Hand-over note after the visit to a packing-machine rental firm

The firm rents out carton and labelling machines. At each changeover an operator moves a guide rail or print head to its new place, up to twenty times a day. Hirers treat the adjusters roughly, so the firm wants a sturdier one: a linear slide unit whose carriage moves when one shaft is turned, by handwheel or by the firm's own motor. We supply the bare axis. Volume is 1,500 a year.

**Work**
- Stroke 130 mm, covered in 10 s or less at 300 rpm.
- Thrust 800 N along the travel, payload 650 N square to the carriage and 1,400 N sideways, all acting at its top face, possibly together.
- The input gives 3 Nm. Operators wind it hard into both ends, and it must survive that.
- It holds its setting with hand off and power off, bolted flat or to an upright face.
- It returns to a setting within 0.2 mm from either side.

**Room and mass**
- At most 430 mm long with the shaft, 145 mm wide and 75 mm high. One fitter swaps it: 5 kg at most.

**What it must fit**
- Machine frame: four M6 screws, 310 mm along by 114 mm across.
- Carriage brackets: four M6, 114 mm along by 80 mm across, or two M6 on the middle line, 80 mm apart across.
- Handwheel and coupling: bore 8 H7, 2 mm key to DIN 6885.
- Motor flange: hollow spigot, 30 h7 outside, 22 mm inside, 5 mm long; four M6 on 40 mm across by 30 mm high.

**Surroundings and care**
- Indoors, 0 to 60 °C, with carton dust.
- The firm's depot wants to take up wear and replace worn parts itself.

---

## What the knocks and the handwheel ask for

The side load decides the guides. It acts at the carriage's top, 37 mm above the guide axes in the layout below, so 1,400 N × 37 mm = 52 Nm of roll comes with it. The stop load decides the drive: 3 Nm wound into an end gives far more than 800 N.

The frame holes set the length. End blocks 50 mm long with their screws in the middle make 310 + 50 = 360 mm. Taking off both blocks and the stroke leaves 360 − 100 − 130 = 130 mm for the carriage.

## Guide and drive

| Choice | Sized for this job | Result |
|---|---|---|
| **Two tubes 30 × 2 mm, 70 mm apart** | 0.13 mm bend at full load | chosen |
| Two solid 20 mm bars | 0.28 mm bend, 1.8 times the steel | heavier and softer |
| One 50 mm tube with a key | 52 Nm / 25 mm = 2.1 kN on the key | that load falls on one wearing edge |
| Ball rails | carry the load easily | the depot cannot take up worn tracks |
| **Tr 14 × 3 screw** | 15 mm/s, holds by friction | chosen |
| Tr 14 × 6, two starts | lead angle 8.7° against friction angle 7.1° | creeps back |
| Tr 10 × 2 | 10 mm/s, so 13 s a stroke | too slow |
| Ball screw, 5 mm lead | 800 N turns it back with about 0.6 Nm | needs a brake |
| Toothed belt, 100 mm a turn | 800 N needs 12.7 Nm | input gives 3 Nm |

The 30 mm motor spigot sits between the tubes. At 70 mm pitch, about 5 mm of metal remains between its bore and each tube bore.

## Keeping the tubes straight and the carriage free

With side load and payload together, the worse tube carries 700 N sideways and 52 Nm / 70 mm + 325 N = 1,065 N down, or 1,274 N in all. As a point load in the middle of the 260 mm span it gives 1,274 × 260 / 4 / 1,136 mm³ = 73 N/mm², low for S355.

Thrust at the top adds 800 N × 37 mm = 30 Nm of pitch. One 50 mm sliding block would take that on its edges. Two blocks with centres 80 mm apart take 370 N each, or 185 N per guide. Each guide is a slit acetal liner in a slit bore. M6 screws across the slit set the play, and self-locking nuts keep it. The worst liner carries 800 N over 30 × 50 mm, or 0.53 N/mm².

One dowel per block locates the 10 mm plate and lets the block swivel into line with the tubes before its screws are tightened.

## Torque from shaft to nut

- **Moving.** The liners carry about 2,170 N in all. At a friction coefficient of 0.2 that adds 430 N to the 800 N. With thread friction of 0.12 the screw needs 1,230 N × 6.25 mm × 0.203 = 1.6 Nm. Allowing 0.7 Nm for idle drag, the total is 2.3 Nm of the 3 Nm available.
- **Nut.** Eight full turns in bronze give 471 mm² of flank, so 1,230 N makes 2.6 N/mm².
- **Against a stop.** With thread friction down to 0.10, 3 Nm makes 3,000 / (6.25 × 0.181) = 2.65 kN. A double-row angular contact bearing, 10 × 26 × 12 mm, takes thrust both ways. Its static safety is 3.25 / (0.76 × 2.65) = 1.6. Pulling toward the drive end, six M3 screws hold the nut at 2,650 / 6 / 5.03 = 88 N/mm².
- **Drive journal.** At the keyway about 6.8 mm of round section is left, so 3 Nm gives 49 N/mm².

The idle bearing is 8 mm wide, in a seat machined for the 12 mm one. It can float 4 mm inward and has no retainer outside it, so length errors and warming put no load on the screw.

Rolled bar has a 10.5 mm core, which leaves almost no shoulder beside a 10 mm bearing journal. Turned end pins therefore screw onto a plain 300 mm bar. The drive pin is bonded. At 5 N/mm² on the pitch cylinder alone the drive bond holds about 13 Nm, and the full thread surface adds to that.

The idle pin carries only its bearing's drag, and a bond like that would need heat at every nut change. It is screwed home to 2 Nm with low-strength thread lock instead. At 3 N/mm² on 255 mm² of pitch cylinder the lock adds 4.8 Nm, so the pin comes loose at about 7 Nm, before the drive bond. A socket in its end takes the same 5 mm key as the M6 screws.

## One casting, four blocks

All four blocks come from one die, 6,000 castings a year; only the core pin for the centre window changes, 18 mm deep in end blocks and 14 mm in sliding blocks. The sliding blocks sit upside down and clear the machine by 2 mm. Cut from an extruded profile, each block would need ten pockets milled, up to 20 mm deep. Pressure casting would trap gas in the thick parts, which blisters in heat treatment.

Closing the tube clamps bends the webs beside the bearing seat and spigot bore. Both bores are relieved by 0.25 mm at the sides and locate above and below. The frame screws' heads bear on seats below the slits, so tightening them leaves the clamps alone.

| Piece | Material | Process |
|---|---|---|
| End and sliding blocks | aluminium A356, T6 | gravity die cast, powder coated, then machined |
| Carriage plate | aluminium 6061-T6 | sawn plate, drilled, tapped, reamed, edges milled |
| Guide tubes | steel S355 | sawn precision tube, ground, zinc plated |
| End pins | steel C45 | turned, journals ground, idle pin's socket broached |
| Lead nut | leaded tin bronze CuSn7Zn4Pb7 | turned, threaded, drilled |
| Retaining ring, bearing retainer, lock nuts | steel 11SMnPb30 | turned; ring blackened, others zinc plated |
| Guide liners | acetal | turned and slit |
| Tube caps | LDPE | injection moulded |
| Labels | PET film | die cut |

Bought: the rolled bar, both sealed bearings, key, dowels, screws, nuts and a soft journal protector. There are no cables or hoses; motor and switches belong to the host machine.

## Building it, and opening it at the depot

1. Fit liners to both sliding blocks, and the lead nut and ring to the drive-side one. Screw the blocks loosely to the plate.
2. Put the tubes into the drive block. Slide on the carriage, then the idle block.
3. On the bench, fit each pin with its bearing and lock nut, and bond the bar into the drive pin. Wind this spindle through from the drive end and fit the bearing retainer. Screw the idle pin onto the bar with thread lock, to 2 Nm.
4. On a flat surface tighten the tube clamps to 6 Nm. Then lift the unit, and from below tighten the plate screws and set the guide play.
5. Fit caps, key, protector and labels.

To change the nut, the depot holds the drive journal by a keyed hub, unscrews the idle pin with a 5 mm key, takes out the bearing retainer and winds out the spindle. The nut then comes out into the gap beside the drive block, with the tubes still clamped.

## Check against the brief

- **Stroke and time:** met, 130 mm in 8.7 s against 10 s.
- **Thrust, payload, side load:** met by calculation for the tubes (73 N/mm² against a yield of 355; the central point load overstates by more than the thrust's pitch adds) and liners (0.53 N/mm² against about 7 for acetal); the slit castings are to be tested.
- **3 Nm input:** 2.3 Nm calculated; idle drag to be tested.
- **Wound into the ends:** bearing safety 1.6 at a steady 3 Nm. The knock from a spinning handwheel and the grip of the tube clamps are to be tested; there are no buffers. The firm must first give the handwheel's inertia, so that the knock can be worked out: above 3.25 / 0.76 = 4.3 kN the bearing is overloaded and buffers must be added.
- **Holding:** lead angle 4.4° against friction angle 7.1°, bolted flat or upright. To be tested under vibration with fresh grease.
- **0.2 mm from either side:** 0.10 mm in the thread and about 0.02 mm in the bearing when new. To be tested with guide play included.
- **Size:** met, 390 × 130 × 64 mm against 430 × 145 × 75 mm.
- **Mass:** met by estimate, 4.5 kg against 5 kg. Iron blocks, about 0.2 litre each, would add 3.6 kg.
- **Fits:** met for all the patterns (310 × 114, 114 × 80, 80 and 40 × 30 mm), the hub (8 h7 journal, 2 mm key) and the spigot (30 H8 bore, 8 mm deep). The 18 mm lock nut turns inside the hollow spigot. A plain rectangular flange on these screws overlaps the 4 mm tube caps at that end, so they must come off first.
- **0 to 60 °C:** guide play to be tested at both limits; 40 °C of warming lengthens the screw by 0.14 mm, which the floating bearing allows.
- **Twenty changeovers a day, dust:** wear to be tested. The greased screw is open and has no wipers, which is the main weakness. Wipers at both ends of the lead nut must be added before release; the retaining ring's 18 mm bore and the block's window leave room for them.
- **Depot care:** met on the bench, by calculation for the idle pin. Guide play can only be reset with the unit unbolted, and new liners need the carriage off the tubes; the depot can do both itself once a fitter has swapped the unit. The idle pin's thread lock must let go cold and before the drive bond does: about 7 Nm against 13 Nm calculated, to be tested.

Two more points need watching. Bracket screws that reach more than 10 mm into the four corner holes would push on the blocks below, so the mounting instructions must limit their reach. The 2.5 mm walls outside the casting's pockets, and its thick lower columns, must be checked for filling and shrinkage on the first castings.

design.py (build123d, millimetres) builds the pieces and their assembly, and ends with product, the parts list, where each made piece names the folder of its shop programs. Its other words: bodies: what moves as one, the first standing still; joins: how the copies of a body hold; joints: a tree, each at 0 in the pose drawn; loose: taken away before the rest moves; flexible: thin and springy; stops: copies that meet at the end of a range; couples: gears, screws, belts and cables; order: each copy with the way it comes from, and how far; show: about six seconds of the product at work; stands: false if it is held, hung or bolted down; mounted: what a wall, door or bench holds; carries: the load of its use; yearly: how many are made in a year; spec: the ratings, loads, sizes and flows of such a product; tools: tool points with their payload; tolerances: datums, sizes and fits that matter, by piece.

FILE: design.py
"""Twin-tube linear unit, size 30, with a Tr 14 x 3 lead screw and a long carriage."""

import math

from build123d import *


# The unit
LENGTH = 360
WIDTH = 130
AXIS_HEIGHT = 27  # tubes and screw above a block's mounting face
TUBE_PITCH = 70
CARRIAGE_X = -22.5  # middle of the carriage from the middle of the unit
LEAD_IN = 0.5  # chamfer on bores and shaft ends
EDGE_BREAK = 0.3  # on machined edges that a hand meets

# Guide tubes, precision tube 30 x 2
TUBE_BORE = 30  # in end blocks and liners
TUBE_D = TUBE_BORE - 0.06  # ground, before plating
TUBE_INSIDE = 26

# All four blocks come from one die; they are machined after coating, so one end face, the mounting face and the bores are bright
BLOCK_LENGTH = 50
BLOCK_HEIGHT = 52
BLOCK_TOP = BLOCK_HEIGHT - AXIS_HEIGHT
BLOCK_RADIUS = 1.5
DRAFT = 1
SLIT = 2.5
SLIT_LIP = 0.5  # chamfer on a slit's lips, where they are cast
MOUNT_PITCH = 114  # across the unit, for M6 screws
CLAMP_PITCH = 32  # along the unit
POCKET_FLATS, POCKET_RADIUS = 11, 1
HEAD_POCKET = 7
NUT_POCKET = 14
MOUNT_POCKET = 20
MOUNT_SEAT = 21  # under a mounting screw's head, below the slit
MOUNT_COUNTERBORE = 10.5
M6_CLEARANCE = 6.6
WINDOW_D = 25  # round the screw, in the cast face
UPRIGHT_HOLES = (92, 35)  # for M5 screws, to stand the unit on its end
UPRIGHT_D = 5.5
ACCESSORY_HOLES = 28  # square of blind holes in the cast face
ACCESSORY_D = 4.2
ACCESSORY_DEPTH = 12

# Sealed spindle bearings: a double-row angular contact bearing 3000 is held both ways at the drive end, a 6000 floats at the idle end
BEARING_BORE, BEARING_D = 10, 26
FIXED_WIDTH, FLOATING_WIDTH = 12, 8
BEARING_RECESS = 16  # from the machined face to either bearing
INNER_LAND_D, OUTER_LAND_D = 12.5, 23  # shoulders touch one ring only

# End blocks, from the machined face inward
CLAMP_SHIFT = 0.04  # a clamp pushes its tube toward the screw as it closes, so its bore lies this much further out
PILOT_D = 30  # centres a motor flange
PILOT = 8
RETAINER_D, RETAINER_PITCH, RETAINER_THREAD = 28, 1, 6  # M28 x 1
RETAINER_CORE = RETAINER_D - RETAINER_PITCH
SEAT_MOUTH = BEARING_RECESS - LEAD_IN
BEARING_SEAT = BEARING_RECESS + FIXED_WIDTH
SIDE_RELIEF_D, SIDE_RELIEF_OFFSET = 25, 0.75  # the seat bears above and below, and is 0.25 clear where the clamps bend the webs inward
PILOT_RELIEF_D = PILOT_D - (BEARING_D - SIDE_RELIEF_D)  # the pilot likewise, within its chamfer
SHOULDER = 4
END_WINDOW = BLOCK_LENGTH - BEARING_SEAT - SHOULDER
FLANGE_HOLES = (40, 30)  # M6, for a motor flange or spindle clamp
FLANGE_THREAD = 12
FLANGE_DRILL = 16

# Bearing retainer, a threaded ring that clamps the fixed bearing's outer ring
THREAD_ALLOWANCE = 0.06  # crests of the fine threads lie this much under size, in class 6g
RETAINER_CREST = RETAINER_D - THREAD_ALLOWANCE
RETAINER_LENGTH = BEARING_RECESS - PILOT
RETAINER_NOSE_D, RETAINER_NOSE = 25.6, 3
RETAINER_CHAMFER = 0.6
RETAINER_SLOT_WIDTH, RETAINER_SLOT_DEPTH = 3, 1.5  # four, for a pin socket

# Sliding blocks and liners
SLIDER_WINDOW = 14  # depth of the window
LINER_SEAT_D = 32
LINER_D = LINER_SEAT_D - 0.04
LINER_RECESS_D = 33.6
LINER_RECESS = 2
LINER_COLLAR_D = 33.4
LINER_BEAD_D = 32.8
LINER_PLAY = 0.3  # along the bore
LINER_SLIT = 3  # closes as the bead passes the bore

# Carriage plate
PLATE_THICKNESS = 10
SLIDER_PITCH = WIDTH - BLOCK_LENGTH
PLATE_SCREWS = (SLIDER_PITCH, MOUNT_PITCH)  # M6
LOAD_HOLES = (MOUNT_PITCH, SLIDER_PITCH)  # M6
MIDDLE_PITCH = 80  # M6
PLATE_CORNER = 0.5  # radius that breaks the upright edges

# One dowel in each sliding block locates the plate, and lets the block swivel into line with the tubes
DOWEL_D, DOWEL_LENGTH = 6, 14  # ISO 2338 m6
DOWEL_TIGHT, DOWEL_FREE = DOWEL_D - 0.02, DOWEL_D + 0.02  # reamed in the block and in the plate
DOWEL_DRILL, DOWEL_RUN_OUT = 5.8, 0.6
DOWEL_IN_BLOCK = 8
DOWEL_IN_PLATE = DOWEL_LENGTH - DOWEL_IN_BLOCK + 1

# Trapezoidal thread, DIN 103 Tr 14 x 3, right hand
SCREW_D, LEAD, FLANK_ANGLE = 14, 3, 30
PITCH_D = SCREW_D - LEAD / 2
CREST_CLEARANCE = 0.25
SCREW_CORE = SCREW_D - LEAD - 2 * CREST_CLEARANCE
NUT_BORE = SCREW_D - LEAD
NUT_ROOT = SCREW_D + 2 * CREST_CLEARANCE
BACKLASH = 0.1

# End pins, screwed onto the rolled bar until it bottoms, in place of journals turned on the bar itself; the drive pin is bonded, the idle pin held by thread lock
# Their places are depths below the end block's machined face
SLEEVE_D, SLEEVE_FLOOR = 18, 4
DRIVE_SLEEVE, IDLE_SLEEVE = 17, 13  # depth of the threaded bore
RUN_OUT_D, RUN_OUT = NUT_ROOT + 0.1, 1.5 * LEAD  # at the bore's floor
BEARING_JOURNAL_D = BEARING_BORE + 0.005  # ground to k5
JOURNAL_LEAD_D, JOURNAL_LEAD = 9.6, 0.75  # 15 degree lead-in for the bearing
UNDERCUT_D, UNDERCUT = 9.6, 0.7  # lets the wheel run out and the bearing lie flat
LOCK_PITCH = 1  # M10 x 1
LOCK_CREST = BEARING_BORE - THREAD_ALLOWANCE
RELIEF_D, RELIEF_WIDTH = 8.4, 2
RELIEF_END = BEARING_RECESS + 0.5  # under the bearing
THREAD_END = RELIEF_END - RELIEF_WIDTH
PIN_END = 1
HUB_BORE, JOURNAL_LENGTH = 8, 26  # for a handwheel or coupling bored 8 H7
JOURNAL_D = HUB_BORE - 0.01  # ground to h7
JOURNAL_END = PIN_END - JOURNAL_LENGTH
KEY_WIDTH, KEY_LENGTH, KEYWAY_DEPTH = 2, 12, 1.2  # DIN 6885 A
KEYWAY_WIDTH, KEYWAY_LENGTH = KEY_WIDTH - 0.02, KEY_LENGTH + 0.2  # P9
KEY_AT = JOURNAL_END + 3 + KEY_LENGTH / 2
SOCKET, SOCKET_DEPTH = 5.08, 5  # in the idle pin's end, for the 5 mm key that fits the M6 screws
SOCKET_DRILL, SOCKET_DRILL_DEPTH = 5.2, 7  # leaves room for the broach's chips

# Lead screw, rolled bar from floor to floor of the end pins
SCREW_START = BEARING_SEAT + SLEEVE_FLOOR
SCREW_LENGTH = LENGTH - SCREW_START - (BEARING_RECESS + FLOATING_WIDTH + SLEEVE_FLOOR)

# Lock nuts
LOCK_D = 18
LOCK_LENGTH = BEARING_RECESS - PIN_END
LOCK_COLLAR_D, LOCK_COLLAR = 13.5, 3
LOCK_SLOTS, LOCK_SLOT_WIDTH, LOCK_SLOT_DEPTH = 4, 3, 2  # as on a DIN 981 KM 0 nut, for its socket
LOCK_SLOT_LENGTH, LOCK_SLOT_RADIUS = 4, 0.8

# Lead nut and retaining ring, in the carriage's drive-side face
RING_SEAT_D = 34
RING_D = RING_SEAT_D - 0.2
RING_BORE = 18
RING_THICKNESS = 5
RING_CIRCLE, RING_SCREWS, RING_START = 26, 6, 30
RING_COUNTERBORE, RING_COUNTERBORE_DEPTH = 6, 3.2
M3_CLEARANCE = 3.4
RING_THREAD, RING_DRILL = 8, 10.5  # M3 in the block
NUT_SEAT_D = 20
NUT_D = NUT_SEAT_D - 0.04
NUT_LENGTH = 28
NUT_FLANGE = 4
NUT_CHAMFER = 2
RING_SEAT = RING_THICKNESS + NUT_FLANGE

# Tube caps
CAP_D, CAP_HEIGHT, CAP_RADIUS = 30, 4, 1.2
CAP_ROOF, CAP_WALL, CAP_RIM, CAP_FILLET = 1.6, 1.25, 1, 0.4
CAP_STEM_D, CAP_STEM, CAP_STEM_DRAFT = 24.6, 12, 0.75
CAP_RIB_D = TUBE_INSIDE + 0.6  # the thin stem gives as the ribs enter the tube
CAP_RIBS, CAP_RIB, CAP_RIB_LEAD = 12, 1, 3

# Labels (along the unit, across it, corner radius, middle from the end face), without their print
FILM = 0.2
WARNING_LABEL = (26, 51, 2.5, 35)
TYPE_LABEL = (20, 29, 2, 11)

# Journal protector, pulled off before use
PROTECTOR_LENGTH, PROTECTOR_WALL, PROTECTOR_RADIUS = 23, 0.5, 1
PROTECTOR_TAB, PROTECTOR_TAB_HEIGHT, PROTECTOR_TAB_WIDTH = 5, 2, 1.5  # pull tab at its tip

UP = (Align.CENTER, Align.CENTER, Align.MIN)
DOWN = (Align.CENTER, Align.CENTER, Align.MAX)


def corners(a, b):
    """The four points of a hole pattern a by b."""
    return [(i * a / 2, j * b / 2) for i, j in ((-1, -1), (1, -1), (1, 1), (-1, 1))]


TUBES = [(side * TUBE_PITCH / 2, 0) for side in (-1, 1)]
CLAMP_BORES = [(side * (TUBE_PITCH / 2 + CLAMP_SHIFT), 0) for side in (-1, 1)]
MOUNTS = [(BLOCK_LENGTH / 2, side * MOUNT_PITCH / 2) for side in (-1, 1)]
CLAMPS = [(BLOCK_LENGTH / 2 + x, y) for x, y in corners(CLAMP_PITCH, MOUNT_PITCH)]
RING_HOLES = [(RING_CIRCLE / 2 * math.cos(a), RING_CIRCLE / 2 * math.sin(a)) for a in (math.radians(RING_START + k * 360 / RING_SCREWS) for k in range(RING_SCREWS))]
CORNER_HOLES = corners(*PLATE_SCREWS) + corners(*LOAD_HOLES)
MIDDLE_HOLES = [(0, side * MIDDLE_PITCH / 2) for side in (-1, 1)]
DOWELS = [(side * SLIDER_PITCH / 2, 0) for side in (-1, 1)]
SIDE_RELIEFS = [(side * SIDE_RELIEF_OFFSET, 0) for side in (-1, 1)]

# A block's origin is on the screw's axis in the machined face; x runs to the cast face, and the mounting face is below.
MACHINED_FACE = Plane(origin=(0, 0, 0), x_dir=(0, -1, 0), z_dir=(-1, 0, 0))
CAST_FACE = Plane.YZ.offset(BLOCK_LENGTH)
TOP_FACE = Plane.XY.offset(BLOCK_TOP)
MOUNTING_FACE = Plane(origin=(0, 0, -AXIS_HEIGHT), x_dir=(1, 0, 0), z_dir=(0, 0, -1))
KEYWAY_FLOOR = Plane(origin=(0, KEYWAY_DEPTH - HUB_BORE / 2, KEY_AT), x_dir=(0, 0, 1), z_dir=(0, -1, 0))  # on the drive pin


def on(plane, points):
    return Locations(*[plane * Pos(*p) for p in points])


def drill(d, depth):
    """A blind hole with the drill's point and a broken edge, down from the current locations."""
    point = d / 2 / math.tan(math.radians(59))
    with BuildPart(mode=Mode.PRIVATE) as tool:
        with BuildSketch(Plane.XZ):
            Polygon((0, 0), (0, -depth - point), (d / 2, -depth), (d / 2, -EDGE_BREAK), (d / 2 + EDGE_BREAK, 0), align=None)
        revolve(axis=Axis.Z)
    return tool.part


def stepped_hole(d, length, drilled, depth, mouth=0, point=True):
    """A blind hole that is tapped or reamed to d, with the drill's hole below it and a chamfer at its mouth."""
    tip = depth + point * drilled / 2 / math.tan(math.radians(59))
    entry = [(d + 2 * mouth, 0), (d, -mouth)] if mouth else [(d, 0)]
    return turned([(0, 0), *entry, (d, -length), (drilled, -length), (drilled, -depth), (0, -tip)])


def turned(profile):
    """A solid of revolution about z through (diameter, z) points."""
    with BuildPart(mode=Mode.PRIVATE) as part:
        with BuildSketch(Plane.XZ):
            with BuildLine():
                Polyline([(d / 2, z) for d, z in profile], close=True)
            make_face()
        revolve(axis=Axis.Z)
    return part.part


def groove_width(d, outside=True):
    """Width of the trapezoidal groove at diameter d; the backlash comes off the screw."""
    flare = (d - PITCH_D) * math.tan(math.radians(FLANK_ANGLE / 2))
    return LEAD / 2 + BACKLASH + flare if outside else LEAD / 2 - flare


def thread_turn(root, mouth):
    """One turn of the groove, starting on +x at z = 0."""
    a, b = (groove_width(d, mouth > root) / 2 for d in (root, mouth))
    with BuildPart(mode=Mode.PRIVATE) as turn:
        with BuildLine() as path:
            Helix(LEAD, LEAD, PITCH_D / 2)
        with BuildSketch(Plane.XZ):
            with BuildLine():
                Polyline((root / 2, -a), (mouth / 2, -b), (mouth / 2, b), (root / 2, a), close=True)
            make_face()
        sweep(path=path.line, is_frenet=True)
    return turn.part


def hexagon_pocket(depth, stock=0):
    """A cast pocket for an M6 nut or screw head, down from a face that may still carry stock."""
    with BuildPart(mode=Mode.PRIVATE) as pin:
        with BuildSketch(Plane.XY.offset(stock)):
            RegularPolygon(POCKET_FLATS / 2 + stock * math.tan(math.radians(DRAFT)), 6, major_radius=False)
        extrude(amount=-depth - stock, taper=DRAFT)
        fillet(pin.edges().group_by(Axis.Z)[1], POCKET_RADIUS)
    return pin.part


def slit_groove(stock=0):
    """A cast vee along a side and the cast face. The saw takes its root, and its flanks stay as the slit's coated lips."""
    side, depth = WIDTH / 2, SLIT / 2 + SLIT_LIP
    with BuildPart(mode=Mode.PRIVATE) as groove:
        with BuildLine() as path:
            FilletPolyline((-stock, side), (BLOCK_LENGTH, side), (BLOCK_LENGTH, TUBE_PITCH / 2), radius=BLOCK_RADIUS)
        with BuildSketch(Plane.YZ.offset(-stock)) as vee:
            Polygon((side - depth, 0), (side + depth, -2 * depth), (side + depth, 2 * depth), align=None)
            fillet(vee.vertices().sort_by(Axis.X)[0], BLOCK_RADIUS)
        sweep(path=path.line)
    return groove.part


def block_casting(window_depth, stock=0):
    """The cast form of a block, with stock on its machined face and its mounting face."""
    head_pocket, mount_pocket, nut_pocket = hexagon_pocket(HEAD_POCKET), hexagon_pocket(MOUNT_POCKET), hexagon_pocket(NUT_POCKET, stock)
    groove = slit_groove(stock)
    grooves = [groove, groove.mirror(Plane.XZ)]
    with BuildPart() as casting:
        with BuildSketch(Plane.XY.offset(-AXIS_HEIGHT - stock)):
            with Locations((-stock, 0)):
                Rectangle(BLOCK_LENGTH + stock, WIDTH, align=(Align.MIN, Align.CENTER))
        extrude(amount=BLOCK_HEIGHT + stock)
        fillet([e for e in casting.edges() if e.center().X > 1 and e.center().Z > 1 - AXIS_HEIGHT], BLOCK_RADIUS)
        with on(TOP_FACE, CLAMPS):
            add(head_pocket, mode=Mode.SUBTRACT)
        with on(TOP_FACE, MOUNTS):
            add(mount_pocket, mode=Mode.SUBTRACT)
        with on(MOUNTING_FACE, CLAMPS):
            add(nut_pocket, mode=Mode.SUBTRACT)
        with BuildSketch(CAST_FACE):
            Circle(WINDOW_D / 2)
        extrude(amount=-window_depth, taper=DRAFT, mode=Mode.SUBTRACT)
        add(grooves, mode=Mode.SUBTRACT)
    return casting.part


def block_with_clamps(window_depth):
    """The casting with the holes and slits that end blocks and sliding blocks share."""
    accessory_hole = drill(ACCESSORY_D, ACCESSORY_DEPTH)
    casting = block_casting(window_depth)
    with BuildPart() as block:
        add(casting)
        faced = block.faces().sort_by(Axis.X)[0].edges() + block.faces().sort_by(Axis.Z)[0].edges()
        chamfer([e for e in block.edges() if e in faced and abs(e.center().Z) > SLIT], EDGE_BREAK)
        with on(TOP_FACE, CLAMPS):
            Hole(M6_CLEARANCE / 2)
        with on(TOP_FACE, MOUNTS):
            CounterBoreHole(M6_CLEARANCE / 2, MOUNT_COUNTERBORE / 2, BLOCK_HEIGHT - MOUNT_SEAT)
        with on(MOUNTING_FACE, MOUNTS):
            CounterSinkHole(M6_CLEARANCE / 2, M6_CLEARANCE / 2 + EDGE_BREAK, MOUNT_SEAT, 90)
        for face in (MACHINED_FACE, CAST_FACE):
            with on(face, corners(*UPRIGHT_HOLES)):
                CounterSinkHole(UPRIGHT_D / 2, UPRIGHT_D / 2 + EDGE_BREAK, counter_sink_angle=90)
        with on(CAST_FACE, corners(ACCESSORY_HOLES, ACCESSORY_HOLES)):
            add(accessory_hole, mode=Mode.SUBTRACT)
        with Locations(*[(BLOCK_LENGTH / 2, side * WIDTH / 2) for side in (-1, 1)]):
            Box(BLOCK_LENGTH, WIDTH - TUBE_PITCH, SLIT, mode=Mode.SUBTRACT)
        vee = (SLIT + 2 * EDGE_BREAK) / math.sqrt(2)  # breaks the slits' lips in the machined face
        with Locations(*[(0, side * WIDTH / 2) for side in (-1, 1)]):
            Box(vee, WIDTH - TUBE_PITCH, vee, rotation=(0, 45, 0), mode=Mode.SUBTRACT)
    return block.part


def make_end_block():
    blank = block_with_clamps(END_WINDOW)
    flange_hole = stepped_hole(6, FLANGE_THREAD, 5, FLANGE_DRILL, LEAD_IN)
    retainer_hole = stepped_hole(RETAINER_D, RETAINER_THREAD, RETAINER_CORE, SEAT_MOUTH - PILOT, EDGE_BREAK, point=False)
    with BuildPart() as block:
        add(blank)
        for face in (MACHINED_FACE, CAST_FACE):
            with on(face, CLAMP_BORES):
                CounterSinkHole(TUBE_BORE / 2, TUBE_BORE / 2 + LEAD_IN, counter_sink_angle=90)
        with Locations(MACHINED_FACE):
            CounterSinkHole(PILOT_D / 2, PILOT_D / 2 + LEAD_IN, PILOT, 90)
            Hole(OUTER_LAND_D / 2)
        with BuildSketch(MACHINED_FACE):
            with Locations(*SIDE_RELIEFS):
                Circle(PILOT_RELIEF_D / 2)
        extrude(amount=-PILOT, mode=Mode.SUBTRACT)
        with Locations(MACHINED_FACE.offset(-PILOT)):
            add(retainer_hole, mode=Mode.SUBTRACT)
        with Locations(MACHINED_FACE.offset(-SEAT_MOUTH)):
            CounterSinkHole(BEARING_D / 2, BEARING_D / 2 + EDGE_BREAK, BEARING_SEAT - SEAT_MOUTH, 90)
        with BuildSketch(MACHINED_FACE.offset(-SEAT_MOUTH)):
            with Locations(*SIDE_RELIEFS):
                Circle(SIDE_RELIEF_D / 2)
        extrude(amount=SEAT_MOUTH - BEARING_SEAT, mode=Mode.SUBTRACT)
        with on(MACHINED_FACE, corners(*FLANGE_HOLES)):
            add(flange_hole, mode=Mode.SUBTRACT)
    return block.part


def make_sliding_block():
    blank = block_with_clamps(SLIDER_WINDOW)
    ring_hole = stepped_hole(3, RING_THREAD, 2.5, RING_DRILL)
    dowel_hole = stepped_hole(DOWEL_TIGHT, DOWEL_IN_BLOCK, DOWEL_DRILL, DOWEL_IN_BLOCK + DOWEL_RUN_OUT, EDGE_BREAK)
    with BuildPart() as block:
        add(blank)
        for face in (MACHINED_FACE, CAST_FACE):
            with on(face, TUBES):
                Hole(LINER_SEAT_D / 2)
                CounterSinkHole(LINER_RECESS_D / 2, LINER_RECESS_D / 2 + EDGE_BREAK, LINER_RECESS, 90)
        with Locations(MACHINED_FACE):
            CounterSinkHole(RING_SEAT_D / 2, RING_SEAT_D / 2 + EDGE_BREAK, RING_SEAT, 90)
        with Locations(MACHINED_FACE.offset(-RING_SEAT)):
            CounterSinkHole(NUT_SEAT_D / 2, NUT_SEAT_D / 2 + LEAD_IN, counter_sink_angle=90)
        with on(MACHINED_FACE.offset(-RING_SEAT), RING_HOLES):
            add(ring_hole, mode=Mode.SUBTRACT)
        with on(MOUNTING_FACE, [(BLOCK_LENGTH / 2, 0)]):
            add(dowel_hole, mode=Mode.SUBTRACT)
    return block.part


def make_carriage_plate():
    underside = Plane.XY.rotated((180, 0, 0))
    dowel_hole = stepped_hole(DOWEL_FREE, DOWEL_IN_PLATE, DOWEL_DRILL, DOWEL_IN_PLATE + DOWEL_RUN_OUT, EDGE_BREAK, point=False)
    with BuildPart() as plate:
        with BuildSketch():
            RectangleRounded(WIDTH, WIDTH, PLATE_CORNER)
        extrude(amount=PLATE_THICKNESS)
        chamfer(plate.edges().filter_by(Plane.XY), EDGE_BREAK)
        with on(Plane.XY.offset(PLATE_THICKNESS), CORNER_HOLES):
            CounterSinkHole(3, 3 + EDGE_BREAK, counter_sink_angle=90)
        with on(underside, CORNER_HOLES + MIDDLE_HOLES):
            CounterSinkHole(3, 3 + EDGE_BREAK, counter_sink_angle=90)
        with on(underside, DOWELS):
            add(dowel_hole, mode=Mode.SUBTRACT)
    return plate.part


def make_guide_tube():
    with BuildPart() as tube:
        with BuildSketch():
            Circle(TUBE_D / 2)
            Circle(TUBE_INSIDE / 2, mode=Mode.SUBTRACT)
        extrude(amount=LENGTH / 2, both=True)
        chamfer(tube.edges().filter_by(GeomType.CIRCLE), LEAD_IN)
    return tube.part


def pin_levels(bearing_width, sleeve):
    """Depths of an end pin's shoulder, and of its sleeve's floor and mouth."""
    shoulder = BEARING_RECESS + bearing_width
    return shoulder, shoulder + SLEEVE_FLOOR, shoulder + SLEEVE_FLOOR + sleeve


def end_pin(bearing_width, sleeve):
    """Lock nut thread, bearing journal and threaded sleeve; z is the depth in the end block."""
    shoulder, floor, mouth = pin_levels(bearing_width, sleeve)
    outside = [(0, PIN_END), (HUB_BORE, PIN_END), (LOCK_CREST, PIN_END + (LOCK_CREST - HUB_BORE) / 2), (LOCK_CREST, THREAD_END),
               (RELIEF_D, THREAD_END), (RELIEF_D, RELIEF_END), (JOURNAL_LEAD_D, RELIEF_END), (BEARING_JOURNAL_D, RELIEF_END + JOURNAL_LEAD),
               (BEARING_JOURNAL_D, shoulder - UNDERCUT), (UNDERCUT_D, shoulder - UNDERCUT), (UNDERCUT_D, shoulder), (INNER_LAND_D, shoulder),
               (SLEEVE_D, shoulder + (SLEEVE_D - INNER_LAND_D) / 2), (SLEEVE_D, mouth - EDGE_BREAK), (SLEEVE_D - 2 * EDGE_BREAK, mouth)]
    inside = [(NUT_BORE + 2 * NUT_CHAMFER, mouth), (NUT_BORE, mouth - NUT_CHAMFER), (NUT_BORE, floor + RUN_OUT), (RUN_OUT_D, floor + RUN_OUT), (RUN_OUT_D, floor), (0, floor)]
    blank = turned(outside + inside)
    turn = thread_turn(NUT_ROOT, NUT_BORE - 1)
    with BuildPart() as pin:
        add(blank)
        with Locations(*[(0, 0, k * LEAD) for k in range(math.ceil((floor + 1) / LEAD), math.ceil(mouth / LEAD) + 1)]):
            add(turn, mode=Mode.SUBTRACT)
    return pin.part


def make_idle_pin():
    blank = end_pin(FLOATING_WIDTH, IDLE_SLEEVE)
    bottom = PIN_END + SOCKET_DRILL_DEPTH
    pilot = turned([(0, PIN_END), (SOCKET_DRILL + 2 * LEAD_IN, PIN_END), (SOCKET_DRILL, PIN_END + LEAD_IN),
                    (SOCKET_DRILL, bottom), (0, bottom + SOCKET_DRILL / 2 / math.tan(math.radians(59)))])
    with BuildPart() as pin:
        add(blank)
        add(pilot, mode=Mode.SUBTRACT)
        with BuildSketch(Plane.XY.offset(PIN_END)):
            RegularPolygon(SOCKET / 2, 6, major_radius=False)
        extrude(amount=SOCKET_DEPTH, mode=Mode.SUBTRACT)
    return pin.part


def make_drive_pin():
    blank = end_pin(FIXED_WIDTH, DRIVE_SLEEVE)
    journal = turned([(0, JOURNAL_END), (JOURNAL_D - 2 * LEAD_IN, JOURNAL_END), (JOURNAL_D, JOURNAL_END + LEAD_IN), (JOURNAL_D, PIN_END), (0, PIN_END)])
    with BuildPart() as pin:
        add(blank)
        add(journal)
        with BuildSketch(KEYWAY_FLOOR):
            SlotOverall(KEYWAY_LENGTH, KEYWAY_WIDTH)
        extrude(amount=KEYWAY_DEPTH, mode=Mode.SUBTRACT)
    return pin.part


def retainer_profile():
    """The outside of the bearing retainer as (diameter, z), from the nose to the slotted face."""
    root = RETAINER_CREST - 2 * RETAINER_CHAMFER
    return [(RETAINER_NOSE_D, 0), (RETAINER_NOSE_D, RETAINER_NOSE), (root, RETAINER_NOSE), (RETAINER_CREST, RETAINER_NOSE + RETAINER_CHAMFER),
            (RETAINER_CREST, RETAINER_LENGTH - RETAINER_CHAMFER), (root, RETAINER_LENGTH)]


def make_bearing_retainer():
    blank = turned([(OUTER_LAND_D, 0), *retainer_profile(), (OUTER_LAND_D, RETAINER_LENGTH)])
    with BuildPart() as ring:
        add(blank)
        with BuildSketch(Plane.XY.offset(RETAINER_LENGTH)):
            for angle in (0, 90):
                Rectangle(RETAINER_D, RETAINER_SLOT_WIDTH, rotation=angle)
        extrude(amount=-RETAINER_SLOT_DEPTH, mode=Mode.SUBTRACT)
    return ring.part


def make_lead_nut():
    mouth = NUT_BORE + 2 * NUT_CHAMFER
    blank = turned([(mouth, 0), (RING_D - 2 * LEAD_IN, 0), (RING_D, LEAD_IN), (RING_D, NUT_FLANGE), (NUT_D, NUT_FLANGE),
                    (NUT_D, NUT_LENGTH - LEAD_IN), (NUT_D - 2 * LEAD_IN, NUT_LENGTH), (mouth, NUT_LENGTH),
                    (NUT_BORE, NUT_LENGTH - NUT_CHAMFER), (NUT_BORE, NUT_CHAMFER)])
    turn = thread_turn(NUT_ROOT, NUT_BORE - 1)
    with BuildPart() as nut:
        add(blank)
        with Locations(*[(0, 0, k * LEAD) for k in range(-1, math.ceil(NUT_LENGTH / LEAD) + 1)]):
            add(turn, mode=Mode.SUBTRACT)
        with Locations(*RING_HOLES):
            Hole(M3_CLEARANCE / 2)
    return nut.part


def make_retaining_ring():
    with BuildPart() as ring:
        with BuildSketch():
            Circle(RING_D / 2)
            Circle(RING_BORE / 2, mode=Mode.SUBTRACT)
        extrude(amount=RING_THICKNESS)
        chamfer(ring.edges().filter_by(GeomType.CIRCLE), EDGE_BREAK)
        with on(Plane.XY.offset(RING_THICKNESS), RING_HOLES):
            CounterBoreHole(M3_CLEARANCE / 2, RING_COUNTERBORE / 2, RING_COUNTERBORE_DEPTH)
    return ring.part


def make_lock_nut():
    body = LOCK_LENGTH - LOCK_COLLAR
    with BuildPart() as nut:
        Cylinder(LOCK_D / 2, body, align=UP)
        chamfer(nut.edges().group_by(Axis.Z)[0], (LOCK_D - INNER_LAND_D) / 2)  # bears on the inner ring only
        with Locations((0, 0, body)):
            Cylinder(LOCK_COLLAR_D / 2, LOCK_COLLAR, align=UP)
        chamfer(nut.edges().group_by(Axis.Z)[-1], EDGE_BREAK)
        with Locations(Rot(180, 0, 0), Pos(0, 0, LOCK_LENGTH)):
            CounterSinkHole(BEARING_BORE / 2, BEARING_BORE / 2 + EDGE_BREAK, counter_sink_angle=90)
        with BuildSketch(Plane.XY.offset(body)):
            with PolarLocations(LOCK_D / 2, LOCK_SLOTS):
                RectangleRounded(2 * LOCK_SLOT_DEPTH, LOCK_SLOT_WIDTH, LOCK_SLOT_RADIUS)
        extrude(amount=-LOCK_SLOT_LENGTH, mode=Mode.SUBTRACT)
    return nut.part


def liner_profile():
    """The outside of a liner as (diameter, z), from the collar to the bead."""
    bead = BLOCK_LENGTH - LINER_RECESS + LINER_PLAY
    return [(LINER_COLLAR_D, 0), (LINER_COLLAR_D, LINER_RECESS), (LINER_D, LINER_RECESS), (LINER_D, bead),
            (LINER_BEAD_D, bead), (LINER_BEAD_D, bead + LEAD_IN), (LINER_SEAT_D - LEAD_IN, BLOCK_LENGTH)]


def make_guide_liner():
    mouth = TUBE_BORE + 2 * EDGE_BREAK
    sleeve = turned([(mouth, 0), *liner_profile(), (mouth, BLOCK_LENGTH), (TUBE_BORE, BLOCK_LENGTH - EDGE_BREAK), (TUBE_BORE, EDGE_BREAK)])
    with BuildPart() as liner:
        add(sleeve)
        with Locations((LINER_D / 2, 0)):
            Box(LINER_D / 2, LINER_SLIT, BLOCK_LENGTH, align=UP, mode=Mode.SUBTRACT)
    return liner.part


def make_tube_cap():
    roof, grip = CAP_HEIGHT - CAP_ROOF, CAP_STEM - CAP_RIB_LEAD
    rim, stem, crest = CAP_D / 2, CAP_STEM_D / 2, CAP_RIB_D / 2
    lean, slight = (math.tan(math.radians(angle)) for angle in (DRAFT, CAP_STEM_DRAFT))
    taper = (roof + CAP_STEM) * slight
    with BuildPart(mode=Mode.PRIVATE) as rib:
        for z, tip in ((roof + CAP_ROOF / 2, crest + roof * slight), (-grip, crest - grip * slight), (-CAP_STEM, stem)):
            with BuildSketch(Plane.XY.offset(z)):
                with Locations((stem - CAP_WALL / 2, 0)):
                    Rectangle(tip - stem + CAP_WALL / 2, CAP_RIB + 2 * z * slight, align=(Align.MIN, Align.CENTER))
        loft(ruled=True)
    with BuildPart() as cap:
        with BuildSketch(Plane.XZ) as section:
            with BuildLine():
                Polyline((0, CAP_HEIGHT), (rim - CAP_HEIGHT * lean, CAP_HEIGHT), (rim, 0), (rim - CAP_RIM, 0), (rim - CAP_RIM - roof * lean, roof),
                         (stem, roof), (stem - taper, -CAP_STEM), (stem - CAP_WALL + taper, -CAP_STEM), (stem - CAP_WALL, roof), (0, roof), close=True)
            make_face()
            fillet([v for v in section.vertices() if v.X > 1 and math.isclose(v.Y, roof)], CAP_FILLET)
            fillet(section.vertices().group_by(Axis.Y)[-1].sort_by(Axis.X)[-1], CAP_RADIUS)
        revolve(axis=Axis.Z)
        with PolarLocations(0, CAP_RIBS):
            add(rib.part)
    return cap.part


def label(along, across, radius):
    with BuildPart() as film:
        with BuildSketch():
            RectangleRounded(along, across, radius)
        extrude(amount=FILM)
    return film.part


def make_warning_label():
    return label(*WARNING_LABEL[:3])


def make_type_label():
    return label(*TYPE_LABEL[:3])


# Bought parts


def make_lead_screw():
    """Rolled trapezoidal bar, as it is sold: cut to length, with its ends chamfered to the core."""
    flank = (SCREW_D - SCREW_CORE) / 2 + CREST_CLEARANCE
    bar = turned([(0, 0), (SCREW_D - 2 * flank, 0), (SCREW_D, flank), (SCREW_D, SCREW_LENGTH - flank), (SCREW_D - 2 * flank, SCREW_LENGTH), (0, SCREW_LENGTH)])
    turn = thread_turn(SCREW_CORE, SCREW_D + 1)
    with BuildPart() as screw:
        add(bar)
        with Locations(*[(0, 0, k * LEAD) for k in range(-1, math.ceil(SCREW_LENGTH / LEAD) + 1)]):
            add(turn, mode=Mode.SUBTRACT)
    return screw.part


def make_cap_screw(d, length):
    """ISO 4762."""
    head, socket = {3: (5.5, 2.5), 6: (10, 5)}[d]
    with BuildPart() as screw:
        Cylinder(head / 2, d, align=UP)
        Cylinder(d / 2, length, align=DOWN)
        ends = screw.edges().filter_by(GeomType.CIRCLE).sort_by(Axis.Z)
        chamfer([ends[0], ends[-1]], d / 10)
        with BuildSketch(Plane.XY.offset(d)):
            RegularPolygon(socket / 2, 6, major_radius=False)
        extrude(amount=-0.55 * d, mode=Mode.SUBTRACT)
    return screw.part


def make_hexagon_nut(insert=False):
    """ISO 4032 M6, or ISO 7040 M6 with its nylon insert."""
    crown = turned([(6, 0), (10, 0), (11.6, 0.62), (11.6, 4.58), (10, 5.2), *([(9.4, 5.2), (9.4, 6.3), (8, 7), (6, 7)] if insert else [(6, 5.2)])])
    with BuildPart() as nut:
        with BuildSketch():
            RegularPolygon(5, 6, major_radius=False)
        extrude(amount=7)
        add(crown, mode=Mode.INTERSECT)
    return nut.part


def make_bearing(width):
    """Outer and inner ring; balls and seals are not drawn"""
    rings = []
    for outside, inside, fitted in ((BEARING_D, 15.7, -1), (15.1, BEARING_BORE, 0)):
        with BuildPart() as ring:
            with BuildSketch():
                Circle(outside / 2)
                Circle(inside / 2, mode=Mode.SUBTRACT)
            extrude(amount=width)
            chamfer(ring.edges().filter_by(GeomType.CIRCLE).group_by(SortBy.RADIUS)[fitted], EDGE_BREAK)
        rings.append(ring.part)
    return rings


def make_dowel():
    """ISO 2338."""
    with BuildPart() as dowel:
        Cylinder(DOWEL_D / 2, DOWEL_LENGTH, align=UP)
        chamfer(dowel.edges().filter_by(GeomType.CIRCLE), DOWEL_D / 10)
    return dowel.part


def make_key():
    with BuildPart() as key:
        with BuildSketch():
            SlotOverall(KEY_LENGTH, KEY_WIDTH)
        extrude(amount=KEY_WIDTH)
    return key.part


def make_journal_protector():
    """A soft cap, drawn as it lies stretched over the key."""
    outside, tip = HUB_BORE / 2 + PROTECTOR_WALL, -PROTECTOR_WALL
    key_start, key_top = KEY_AT - KEY_LENGTH / 2 - JOURNAL_END, HUB_BORE / 2 - KEYWAY_DEPTH + KEY_WIDTH
    with BuildPart() as cap:
        with Locations((0, 0, tip)):
            Cylinder(outside, PROTECTOR_LENGTH - tip, align=UP)
        fillet(cap.edges().sort_by(Axis.Z)[0], PROTECTOR_RADIUS)
        with BuildSketch(Plane.XZ):
            Polygon((0, 0), (0, PROTECTOR_TAB), (-outside - PROTECTOR_TAB_HEIGHT, PROTECTOR_TAB), (-outside + PROTECTOR_WALL, 0), align=None)
        extrude(amount=PROTECTOR_TAB_WIDTH / 2, both=True)
        for grow, mode in ((PROTECTOR_WALL, Mode.ADD), (0, Mode.SUBTRACT)):
            with BuildSketch(Plane.XY.offset(key_start - grow)):
                Rectangle(KEY_WIDTH + 2 * grow, key_top + grow, align=(Align.CENTER, Align.MAX))
            extrude(amount=PROTECTOR_LENGTH - key_start + grow, mode=mode)
        Cylinder(HUB_BORE / 2, PROTECTOR_LENGTH, align=UP, mode=Mode.SUBTRACT)
    return cap.part


# Places
ALONG = Plane(origin=(0, 0, AXIS_HEIGHT), x_dir=(0, 1, 0), z_dir=(1, 0, 0)).location  # z along the screw
ENDS = [Rot(0, 0, turn) * Pos(-LENGTH / 2, 0, AXIS_HEIGHT) for turn in (0, 180)]  # drive end, idle end
SLIDERS = [Pos(CARRIAGE_X - WIDTH / 2 + k * SLIDER_PITCH, 0, AXIS_HEIGHT) * Rot(180, 0, 0) for k in (0, 1)]
NUT_X = CARRIAGE_X - WIDTH / 2 + RING_THICKNESS


def on_thread(x):
    """A place on the spindle's axis, turned so that an inside thread there continues the lead nut's."""
    return ALONG * Pos(0, 0, x) * Rot(0, 0, 360 * (x - NUT_X) / LEAD % 360)

DRIVE_END, IDLE_END = on_thread(-LENGTH / 2), on_thread(LENGTH / 2) * Rot(180, 0, 0)  # z into the end block
BEARING = Pos(0, 0, BEARING_RECESS)
ON_BEARING = BEARING * Rot(180, 0, 0)
PLATE_Z = 2 * AXIS_HEIGHT
TRAVEL = [side * (LENGTH / 2 - BLOCK_LENGTH - WIDTH / 2) - CARRIAGE_X for side in (-1, 1)]

if __name__ == "__main__":
    end_block, sliding_block, tube, liner, cap = make_end_block(), make_sliding_block(), make_guide_tube(), make_guide_liner(), make_tube_cap()
    lock_nut, warning_label, type_label = make_lock_nut(), make_warning_label(), make_type_label()
    clamp_screw, plate_screw, ring_screw = make_cap_screw(6, 40), make_cap_screw(6, 30), make_cap_screw(3, 12)
    clamp_nut, adjusting_nut = make_hexagon_nut(), make_hexagon_nut(insert=True)
    (fixed_outer, fixed_inner), (floating_outer, floating_inner) = make_bearing(FIXED_WIDTH), make_bearing(FLOATING_WIDTH)
    dowel = make_dowel()
    heads = [Pos(x, y, BLOCK_TOP - HEAD_POCKET) for x, y in CLAMPS]
    nuts = [Pos(x, y, NUT_POCKET - AXIS_HEIGHT) * Rot(180, 0, 0) for x, y in CLAMPS]
    ring = SLIDERS[0] * MACHINED_FACE.offset(-RING_THICKNESS).location
    assembly = Compound(children=[
        *[end * end_block for end in ENDS],  # End block
        *[ALONG * Pos(*at) * tube for at in TUBES],  # Guide tube
        *[end * at * clamp_screw for end in ENDS for at in heads],  # Clamp screw
        *[end * at * clamp_nut for end in ENDS for at in nuts],  # Clamp nut
        *[end * MACHINED_FACE.location * Pos(*at) * cap for end in ENDS for at in TUBES],  # Tube cap
        *[end * Pos(WARNING_LABEL[3], 0, BLOCK_TOP) * warning_label for end in ENDS],  # Warning label
        *[end * Pos(TYPE_LABEL[3], 0, BLOCK_TOP) * type_label for end in ENDS],  # Type label
        on_thread(SCREW_START - LENGTH / 2) * Rot(0, 0, 180) * make_lead_screw(),  # Lead screw-1
        DRIVE_END * make_drive_pin(),  # Drive pin-1
        IDLE_END * make_idle_pin(),  # Idle pin-1
        DRIVE_END * BEARING * fixed_outer,  # Fixed bearing outer ring-1
        DRIVE_END * BEARING * fixed_inner,  # Fixed bearing inner ring-1
        IDLE_END * BEARING * floating_outer,  # Floating bearing outer ring-1
        IDLE_END * BEARING * floating_inner,  # Floating bearing inner ring-1
        DRIVE_END * ON_BEARING * make_bearing_retainer(),  # Bearing retainer-1
        *[end * ON_BEARING * lock_nut for end in (DRIVE_END, IDLE_END)],  # Lock nut
        DRIVE_END * KEYWAY_FLOOR.location * make_key(),  # Key-1
        DRIVE_END * Pos(0, 0, JOURNAL_END) * make_journal_protector(),  # Journal protector-1
        *[slider * sliding_block for slider in SLIDERS],  # Sliding block
        *[slider * Plane.YZ.location * Rot(0, 0, turn) * Pos(TUBE_PITCH / 2, 0) * liner for slider in SLIDERS for turn in (0, 180)],  # Guide liner
        *[slider * at * clamp_screw for slider in SLIDERS for at in heads],  # Adjusting screw
        *[slider * at * adjusting_nut for slider in SLIDERS for at in nuts],  # Adjusting nut
        Pos(CARRIAGE_X, 0, PLATE_Z) * make_carriage_plate(),  # Carriage plate-1
        *[Pos(CARRIAGE_X + x, y, PLATE_Z - DOWEL_IN_BLOCK) * dowel for x, y in DOWELS],  # Plate dowel
        *[slider * Pos(x, y, MOUNT_SEAT - AXIS_HEIGHT) * plate_screw for slider in SLIDERS for x, y in MOUNTS],  # Plate screw
        ALONG * Pos(0, 0, NUT_X) * make_lead_nut(),  # Lead nut-1
        ring * make_retaining_ring(),  # Retaining ring-1
        *[ring * Pos(x, y, RING_THICKNESS - RING_COUNTERBORE_DEPTH) * ring_screw for x, y in RING_HOLES],  # Ring screw
    ])


def copies(piece, first, last=None):
    """Names of copies 1 to first, or first to last."""
    return [f"{piece}-{k}" for k in (range(first, last + 1) if last else range(1, first + 1))]


def put(names, way, travel):
    return {"put": names, "from": way, "travel": travel}


def wind(names, way, travel):
    """Screwed in along the trapezoidal thread."""
    return {**put(names, way, travel), "lead": LEAD, "at": AXIS_POINT}


DRIVE_SIDE, IDLE_SIDE, ABOVE, BELOW = [-1, 0, 0], [1, 0, 0], [0, 0, 1], [0, 0, -1]
AXIS_POINT = [0, 0, AXIS_HEIGHT]
PLATE_MIDDLE = [CARRIAGE_X, 0, PLATE_Z + PLATE_THICKNESS]
THRUST, PAYLOAD, SIDE_LOAD = 800, 650, 1400  # rated, in newtons
K5, H7_SHAFT, P9 = [-0.004, 0.002], [-0.005, 0.01], [-0.011, 0.014]  # about the bearing journals, the drive journal and the keyway as drawn
INPUT_TORQUE = 3  # of the buyer's motor or handwheel, in newton metres
FIXED_BEARING = "double-row angular contact ball bearing 3000-2RS 10x26x12, sealed, C0 3.25 kN"
FLOATING_BEARING = "deep groove ball bearing 6000-2RS 10x26x8, sealed"
LOCK_THREAD = {"male": True, "d": BEARING_BORE, "pitch": LOCK_PITCH, "from": [0, 0, PIN_END], "to": [0, 0, THREAD_END]}
BEARING_JOURNAL = [BEARING_JOURNAL_D / 2, 0, BEARING_RECESS + FLOATING_WIDTH / 2]

# The unit is sold as a bare axis: it has no motor, brake, sensor, board or cable.
product = {
    "name": "Twin-tube lead screw linear unit, size 30, 130 mm stroke",
    "yearly": 1500,
    "pieces": {
        # The blocks are A356 in the T6 temper, powder coated, and bare where they are machined
        "End block": {"folder": "end_block", "material": "aluminium A356", "finish": "black paint",
                      "threads": [{"male": False, "d": RETAINER_D, "pitch": RETAINER_PITCH, "from": [PILOT, 0, 0], "to": [PILOT + RETAINER_THREAD, 0, 0]}]},
        "Sliding block": {"folder": "sliding_block", "material": "aluminium A356", "finish": "black paint"},
        "Carriage plate": {"folder": "carriage_plate", "material": "aluminium 6061-T6", "finish": "aluminium"},
        "Guide tube": {"folder": "guide_tube", "material": "structural steel S355", "finish": "zinc steel"},
        "Drive pin": {"folder": "drive_pin", "material": "steel C45", "finish": "steel", "threads": [LOCK_THREAD]},
        "Idle pin": {"folder": "idle_pin", "material": "steel C45", "finish": "steel", "threads": [LOCK_THREAD]},
        "Bearing retainer": {"folder": "bearing_retainer", "material": "free-cutting steel 11SMnPb30", "finish": "zinc steel",
                             "threads": [{"male": True, "d": RETAINER_D, "pitch": RETAINER_PITCH, "from": [0, 0, RETAINER_NOSE], "to": [0, 0, RETAINER_LENGTH]}]},
        "Lead nut": {"folder": "lead_nut", "material": "phosphor bronze", "finish": "bronze"},  # CuSn7Zn4Pb7
        "Retaining ring": {"folder": "retaining_ring", "material": "free-cutting steel 11SMnPb30", "finish": "blackened steel"},
        "Lock nut": {"folder": "lock_nut", "material": "free-cutting steel 11SMnPb30", "finish": "zinc steel",
                     "threads": [{"male": False, "d": BEARING_BORE, "pitch": LOCK_PITCH, "from": [0, 0, 0], "to": [0, 0, LOCK_LENGTH]}]},
        "Guide liner": {"folder": "guide_liner", "material": "acetal (POM)", "finish": "black plastic", "flexible": True},
        "Tube cap": {"folder": "tube_cap", "material": "LDPE", "finish": "black plastic", "flexible": True},
        "Warning label": {"folder": "warning_label", "material": "PET", "finish": "#f0dc14 plastic"},
        "Type label": {"folder": "type_label", "material": "PET", "finish": "white plastic"},
        "Lead screw": {"bought": f"rolled trapezoidal threaded bar DIN 103 Tr14x3 7e, right hand, {SCREW_LENGTH} long", "material": "steel C45", "finish": "steel", "grams": 280},
        "Fixed bearing outer ring": {"bought": FIXED_BEARING, "material": "bearing steel 100Cr6", "finish": "steel", "grams": 17},
        "Fixed bearing inner ring": {"bought": FIXED_BEARING, "material": "bearing steel 100Cr6", "finish": "steel", "grams": 8},
        "Floating bearing outer ring": {"bought": FLOATING_BEARING, "material": "bearing steel 100Cr6", "finish": "steel", "grams": 13},
        "Floating bearing inner ring": {"bought": FLOATING_BEARING, "material": "bearing steel 100Cr6", "finish": "steel", "grams": 6},
        "Plate dowel": {"bought": f"ISO2338 {DOWEL_D}x{DOWEL_LENGTH}"},
        "Key": {"bought": "parallel key DIN 6885 A 2x2x12", "material": "steel", "finish": "steel", "grams": 0.4},
        "Journal protector": {"bought": "soft protective cap 8 x 23", "material": "TPE", "finish": "#1e46c8 plastic", "grams": 0.5},  # any soft plastic
        "Clamp screw": {"bought": "ISO4762 M6x40", "finish": "zinc steel"},
        "Clamp nut": {"bought": "ISO4032 M6", "finish": "zinc steel"},
        "Adjusting screw": {"bought": "ISO4762 M6x40", "finish": "zinc steel"},
        "Adjusting nut": {"bought": "ISO7040 M6", "finish": "zinc steel"},
        "Plate screw": {"bought": "ISO4762 M6x30", "finish": "zinc steel"},
        "Ring screw": {"bought": "ISO4762 M3x12", "finish": "zinc steel"},  # fitted with thread lock
    },
    "bodies": {
        "frame": [*copies("End block", 2), *copies("Guide tube", 2)],
        "spindle": ["Lead screw-1", "Drive pin-1", "Idle pin-1", "Key-1", "Fixed bearing inner ring-1", "Floating bearing inner ring-1", *copies("Lock nut", 2)],
        "carriage": ["Carriage plate-1", "Lead nut-1", "Retaining ring-1", *copies("Sliding block", 2), *copies("Guide liner", 4), *copies("Plate dowel", 2),
                     *copies("Adjusting screw", 8), *copies("Adjusting nut", 8), *copies("Plate screw", 4), *copies("Ring screw", 6)],
        "protector": ["Journal protector-1"],
    },
    "joins": [
        *[[tube, block, "clamp"] for tube in copies("Guide tube", 2) for block in copies("End block", 2)],
        *[[f"Tube cap-{cap}", f"Guide tube-{tube}", "press"] for cap, tube in ((1, 2), (2, 1), (3, 1), (4, 2))],
        *[[f"{label}-{k}", f"End block-{k}", "glue"] for label in ("Warning label", "Type label") for k in (1, 2)],
        *[[f"Guide liner-{k}", f"Sliding block-{(k + 1) // 2}", "snap"] for k in (1, 2, 3, 4)],
        *[[f"Plate dowel-{k}", f"Sliding block-{k}", "press"] for k in (1, 2)],
        ["Drive pin-1", "Lead screw-1", "glue"],  # screwed home to 10 Nm, with anaerobic retaining compound that holds 20 Nm more
        ["Idle pin-1", "Lead screw-1", "glue"],  # screwed home to 2 Nm, with low-strength thread lock that a 5 mm key undoes cold
        ["Fixed bearing inner ring-1", "Drive pin-1", "press"],
        ["Floating bearing inner ring-1", "Idle pin-1", "press"],
        # Screwed tight to 15 Nm, with thread lock that a socket can undo
        ["Lock nut-1", "Drive pin-1", "glue"],
        ["Lock nut-2", "Idle pin-1", "glue"],
        ["Bearing retainer-1", "End block-1", "glue"],
        ["Key-1", "Drive pin-1", "press"],  # a transition fit, and the buyer's hub keeps it in
    ],
    "joints": [
        {"name": "spindle", "type": "hinge", "on": "frame", "moves": "spindle", "at": AXIS_POINT, "axis": DRIVE_SIDE, "range": [360 * s / LEAD for s in TRAVEL]},
        {"name": "travel", "type": "slide", "on": "frame", "moves": "carriage", "at": [CARRIAGE_X, 0, AXIS_HEIGHT], "axis": IDLE_SIDE, "range": TRAVEL},
        {"name": "protector", "type": "slide", "on": "spindle", "moves": "protector", "at": [JOURNAL_END - LENGTH / 2, 0, AXIS_HEIGHT], "axis": DRIVE_SIDE, "range": [0, 40], "loose": True},
    ],
    "couples": [{"follows": "travel", "drive": "spindle", "ratio": LEAD / 360, "between": ["Lead nut-1", "Lead screw-1"]}],
    "stops": [{"joint": "travel", "at": TRAVEL[k - 1], "between": [f"Sliding block-{k}", f"End block-{k}"]} for k in (1, 2)],
    "tools": [{"on": "Carriage plate-1", "at": PLATE_MIDDLE, "payload_kg": round(PAYLOAD / 9.81)}],
    "carries": [{"on": ["Carriage plate-1"], "newtons": PAYLOAD}],
    "stands": False,
    "mounted": copies("End block", 2),
    # Clamp, plate and adjusting screws go in slack; they are set once the spindle is in, the clamps to 6 Nm
    "order": [
        {"group": "drive block", "steps": [{"put": ["End block-1"]}, put(copies("Clamp nut", 4), BELOW, 20), put(copies("Clamp screw", 4), ABOVE, 55)]},
        {"group": "idle block", "steps": [{"put": ["End block-2"]}, put(copies("Clamp nut", 5, 8), BELOW, 20), put(copies("Clamp screw", 5, 8), ABOVE, 55)]},
        {"group": "nut slider", "steps": [
            {"put": ["Sliding block-1"]}, put(["Plate dowel-1"], ABOVE, 15),
            put(copies("Guide liner", 2), DRIVE_SIDE, 55), put(copies("Adjusting nut", 4), ABOVE, 20), put(copies("Adjusting screw", 4), BELOW, 55),
            put(["Lead nut-1"], DRIVE_SIDE, 40), put(["Retaining ring-1"], DRIVE_SIDE, 15), put(copies("Ring screw", 6), DRIVE_SIDE, 20)]},
        {"group": "plain slider", "steps": [
            {"put": ["Sliding block-2"]}, put(["Plate dowel-2"], ABOVE, 15),
            put(copies("Guide liner", 3, 4), DRIVE_SIDE, 55), put(copies("Adjusting nut", 5, 8), ABOVE, 20), put(copies("Adjusting screw", 5, 8), BELOW, 55)]},
        {"group": "carriage", "steps": [{"put": ["Carriage plate-1"]}, put(["@nut slider"], BELOW, 15), put(["@plain slider"], BELOW, 15), put(copies("Plate screw", 4), BELOW, 65)]},
        # Each bearing is pressed onto its short pin on the bench
        {"group": "spindle", "steps": [
            {"put": ["Drive pin-1"]}, put(["Fixed bearing outer ring-1", "Fixed bearing inner ring-1"], DRIVE_SIDE, 60), put(["Lock nut-1"], DRIVE_SIDE, 45),
            wind(["Lead screw-1"], IDLE_SIDE, 21)]},
        {"group": "idle end", "steps": [
            {"put": ["Idle pin-1"]}, put(["Floating bearing outer ring-1", "Floating bearing inner ring-1"], IDLE_SIDE, 30), put(["Lock nut-2"], IDLE_SIDE, 20)]},
        {"put": ["@drive block"]},
        put(copies("Guide tube", 2), IDLE_SIDE, 55),
        put(["@carriage"], IDLE_SIDE, 275),
        put(["@idle block"], IDLE_SIDE, 55),
        wind(["@spindle"], DRIVE_SIDE, 339),
        put(["Bearing retainer-1"], DRIVE_SIDE, 45),
        wind(["@idle end"], IDLE_SIDE, 45),
        put(copies("Tube cap", 2), DRIVE_SIDE, 20),
        put(copies("Tube cap", 3, 4), IDLE_SIDE, 20),
        put(["Key-1"], list(-Plane(DRIVE_END).y_dir), 10),
        put(["Journal protector-1"], DRIVE_SIDE, 30),
        put([*copies("Warning label", 2), *copies("Type label", 2)], ABOVE, 15),
    ],
    "show": [
        {"move": {"protector": 40}, "seconds": 0.6},
        {"move": {"spindle": 360 * TRAVEL[1] / LEAD}, "seconds": 2},
        {"move": {"spindle": 360 * TRAVEL[0] / LEAD}, "seconds": 3},
        {"move": {"spindle": 0}, "seconds": 1},
    ],
    # Before it is adjusted, each guide has 0.07 to 0.21 of play; the tube bores' places take 0.06 of it at most
    "tolerances": {
        "End block": {"general": "ISO 2768-mK", "datums": [[BLOCK_LENGTH / 2, 0, -AXIS_HEIGHT], [0, 0, BLOCK_TOP - 3], [PILOT / 2, 0, PILOT_D / 2]],
                      "features": [*[{"at": [BLOCK_LENGTH / 2, y, TUBE_BORE / 2], "size": "H7", "position": 0.03} for y, _ in CLAMP_BORES],
                                   {"at": [BEARING_RECESS + FLOATING_WIDTH, 0, 0], "d": BEARING_D, "size": "H7", "position": 0.03}, {"at": [PILOT / 2, 0, PILOT_D / 2], "size": "H8"}]},
        "Sliding block": {"general": "ISO 2768-mK", "datums": [[BLOCK_LENGTH / 4, 0, -AXIS_HEIGHT], [0, 0, BLOCK_TOP - 3], [BLOCK_LENGTH / 2, NUT_SEAT_D / 2, 0]],
                          "features": [*[{"at": [BLOCK_LENGTH / 2, y, LINER_SEAT_D / 2], "size": "H7", "position": 0.03} for y, _ in TUBES],
                                       {"at": [BLOCK_LENGTH / 2, 0, DOWEL_IN_BLOCK / 2 - AXIS_HEIGHT], "size": "H7", "position": 0.1}]},
        "Carriage plate": {"general": "ISO 2768-mK", "datums": [[0, 0, 0], *[[x, y, DOWEL_IN_PLATE / 2] for x, y in DOWELS]],
                           "features": [{"at": [x, y, DOWEL_IN_PLATE / 2], "size": "H7", "position": 0.1} for x, y in DOWELS]},
        "Guide tube": {"general": "ISO 2768-mK", "datums": [[TUBE_D / 2, 0, 0]], "features": [{"at": [TUBE_D / 2, 0, 0], "size": "h6", "ra": 0.4}]},
        "Guide liner": {"general": "ISO 2768-mK", "datums": [[-LINER_D / 2, 0, BLOCK_LENGTH / 2]],  # gauged before it is slit
                        "features": [{"at": [-LINER_D / 2, 0, BLOCK_LENGTH / 2], "size": "h8"}, {"at": [-TUBE_BORE / 2, 0, BLOCK_LENGTH / 2], "size": "H8"}]},
        "Drive pin": {"general": "ISO 2768-mK", "datums": [BEARING_JOURNAL, [INNER_LAND_D / 2 - 0.5, 0, BEARING_SEAT]],
                      "features": [{"at": BEARING_JOURNAL, "size": K5}, {"at": [-JOURNAL_D / 2, 0, KEY_AT], "size": H7_SHAFT, "ra": 0.8},
                                   {"at": [0, (KEYWAY_DEPTH - HUB_BORE) / 2, KEY_AT + (KEYWAY_LENGTH - KEYWAY_WIDTH) / 2], "d": KEYWAY_WIDTH, "size": P9}]},
        "Idle pin": {"general": "ISO 2768-mK", "datums": [BEARING_JOURNAL, [INNER_LAND_D / 2 - 0.5, 0, BEARING_RECESS + FLOATING_WIDTH]],
                     "features": [{"at": BEARING_JOURNAL, "size": K5}]},
    },
    "spec": {
        "size": [390, WIDTH, PLATE_Z + PLATE_THICKNESS],
        "grams": 4500,
        "rpm": 300,
        "celsius": [0, 60],
        # The motor is the buyer's, and a handwheel may take its place
        "work": [{"drive": "spindle", "by": "motor", "out": "travel", "travel": TRAVEL[1] - TRAVEL[0], "newtons": THRUST, "rated": 1000 * INPUT_TORQUE}],
        "loads": [*[{"on": "Carriage plate-1", "newtons": THRUST, "way": way, "at": PLATE_MIDDLE} for way in (IDLE_SIDE, DRIVE_SIDE)],
                  {"on": "Carriage plate-1", "newtons": SIDE_LOAD, "way": [0, 1, 0], "at": PLATE_MIDDLE},
                  {"joint": "spindle", "newton_metres": INPUT_TORQUE}],
    },
}
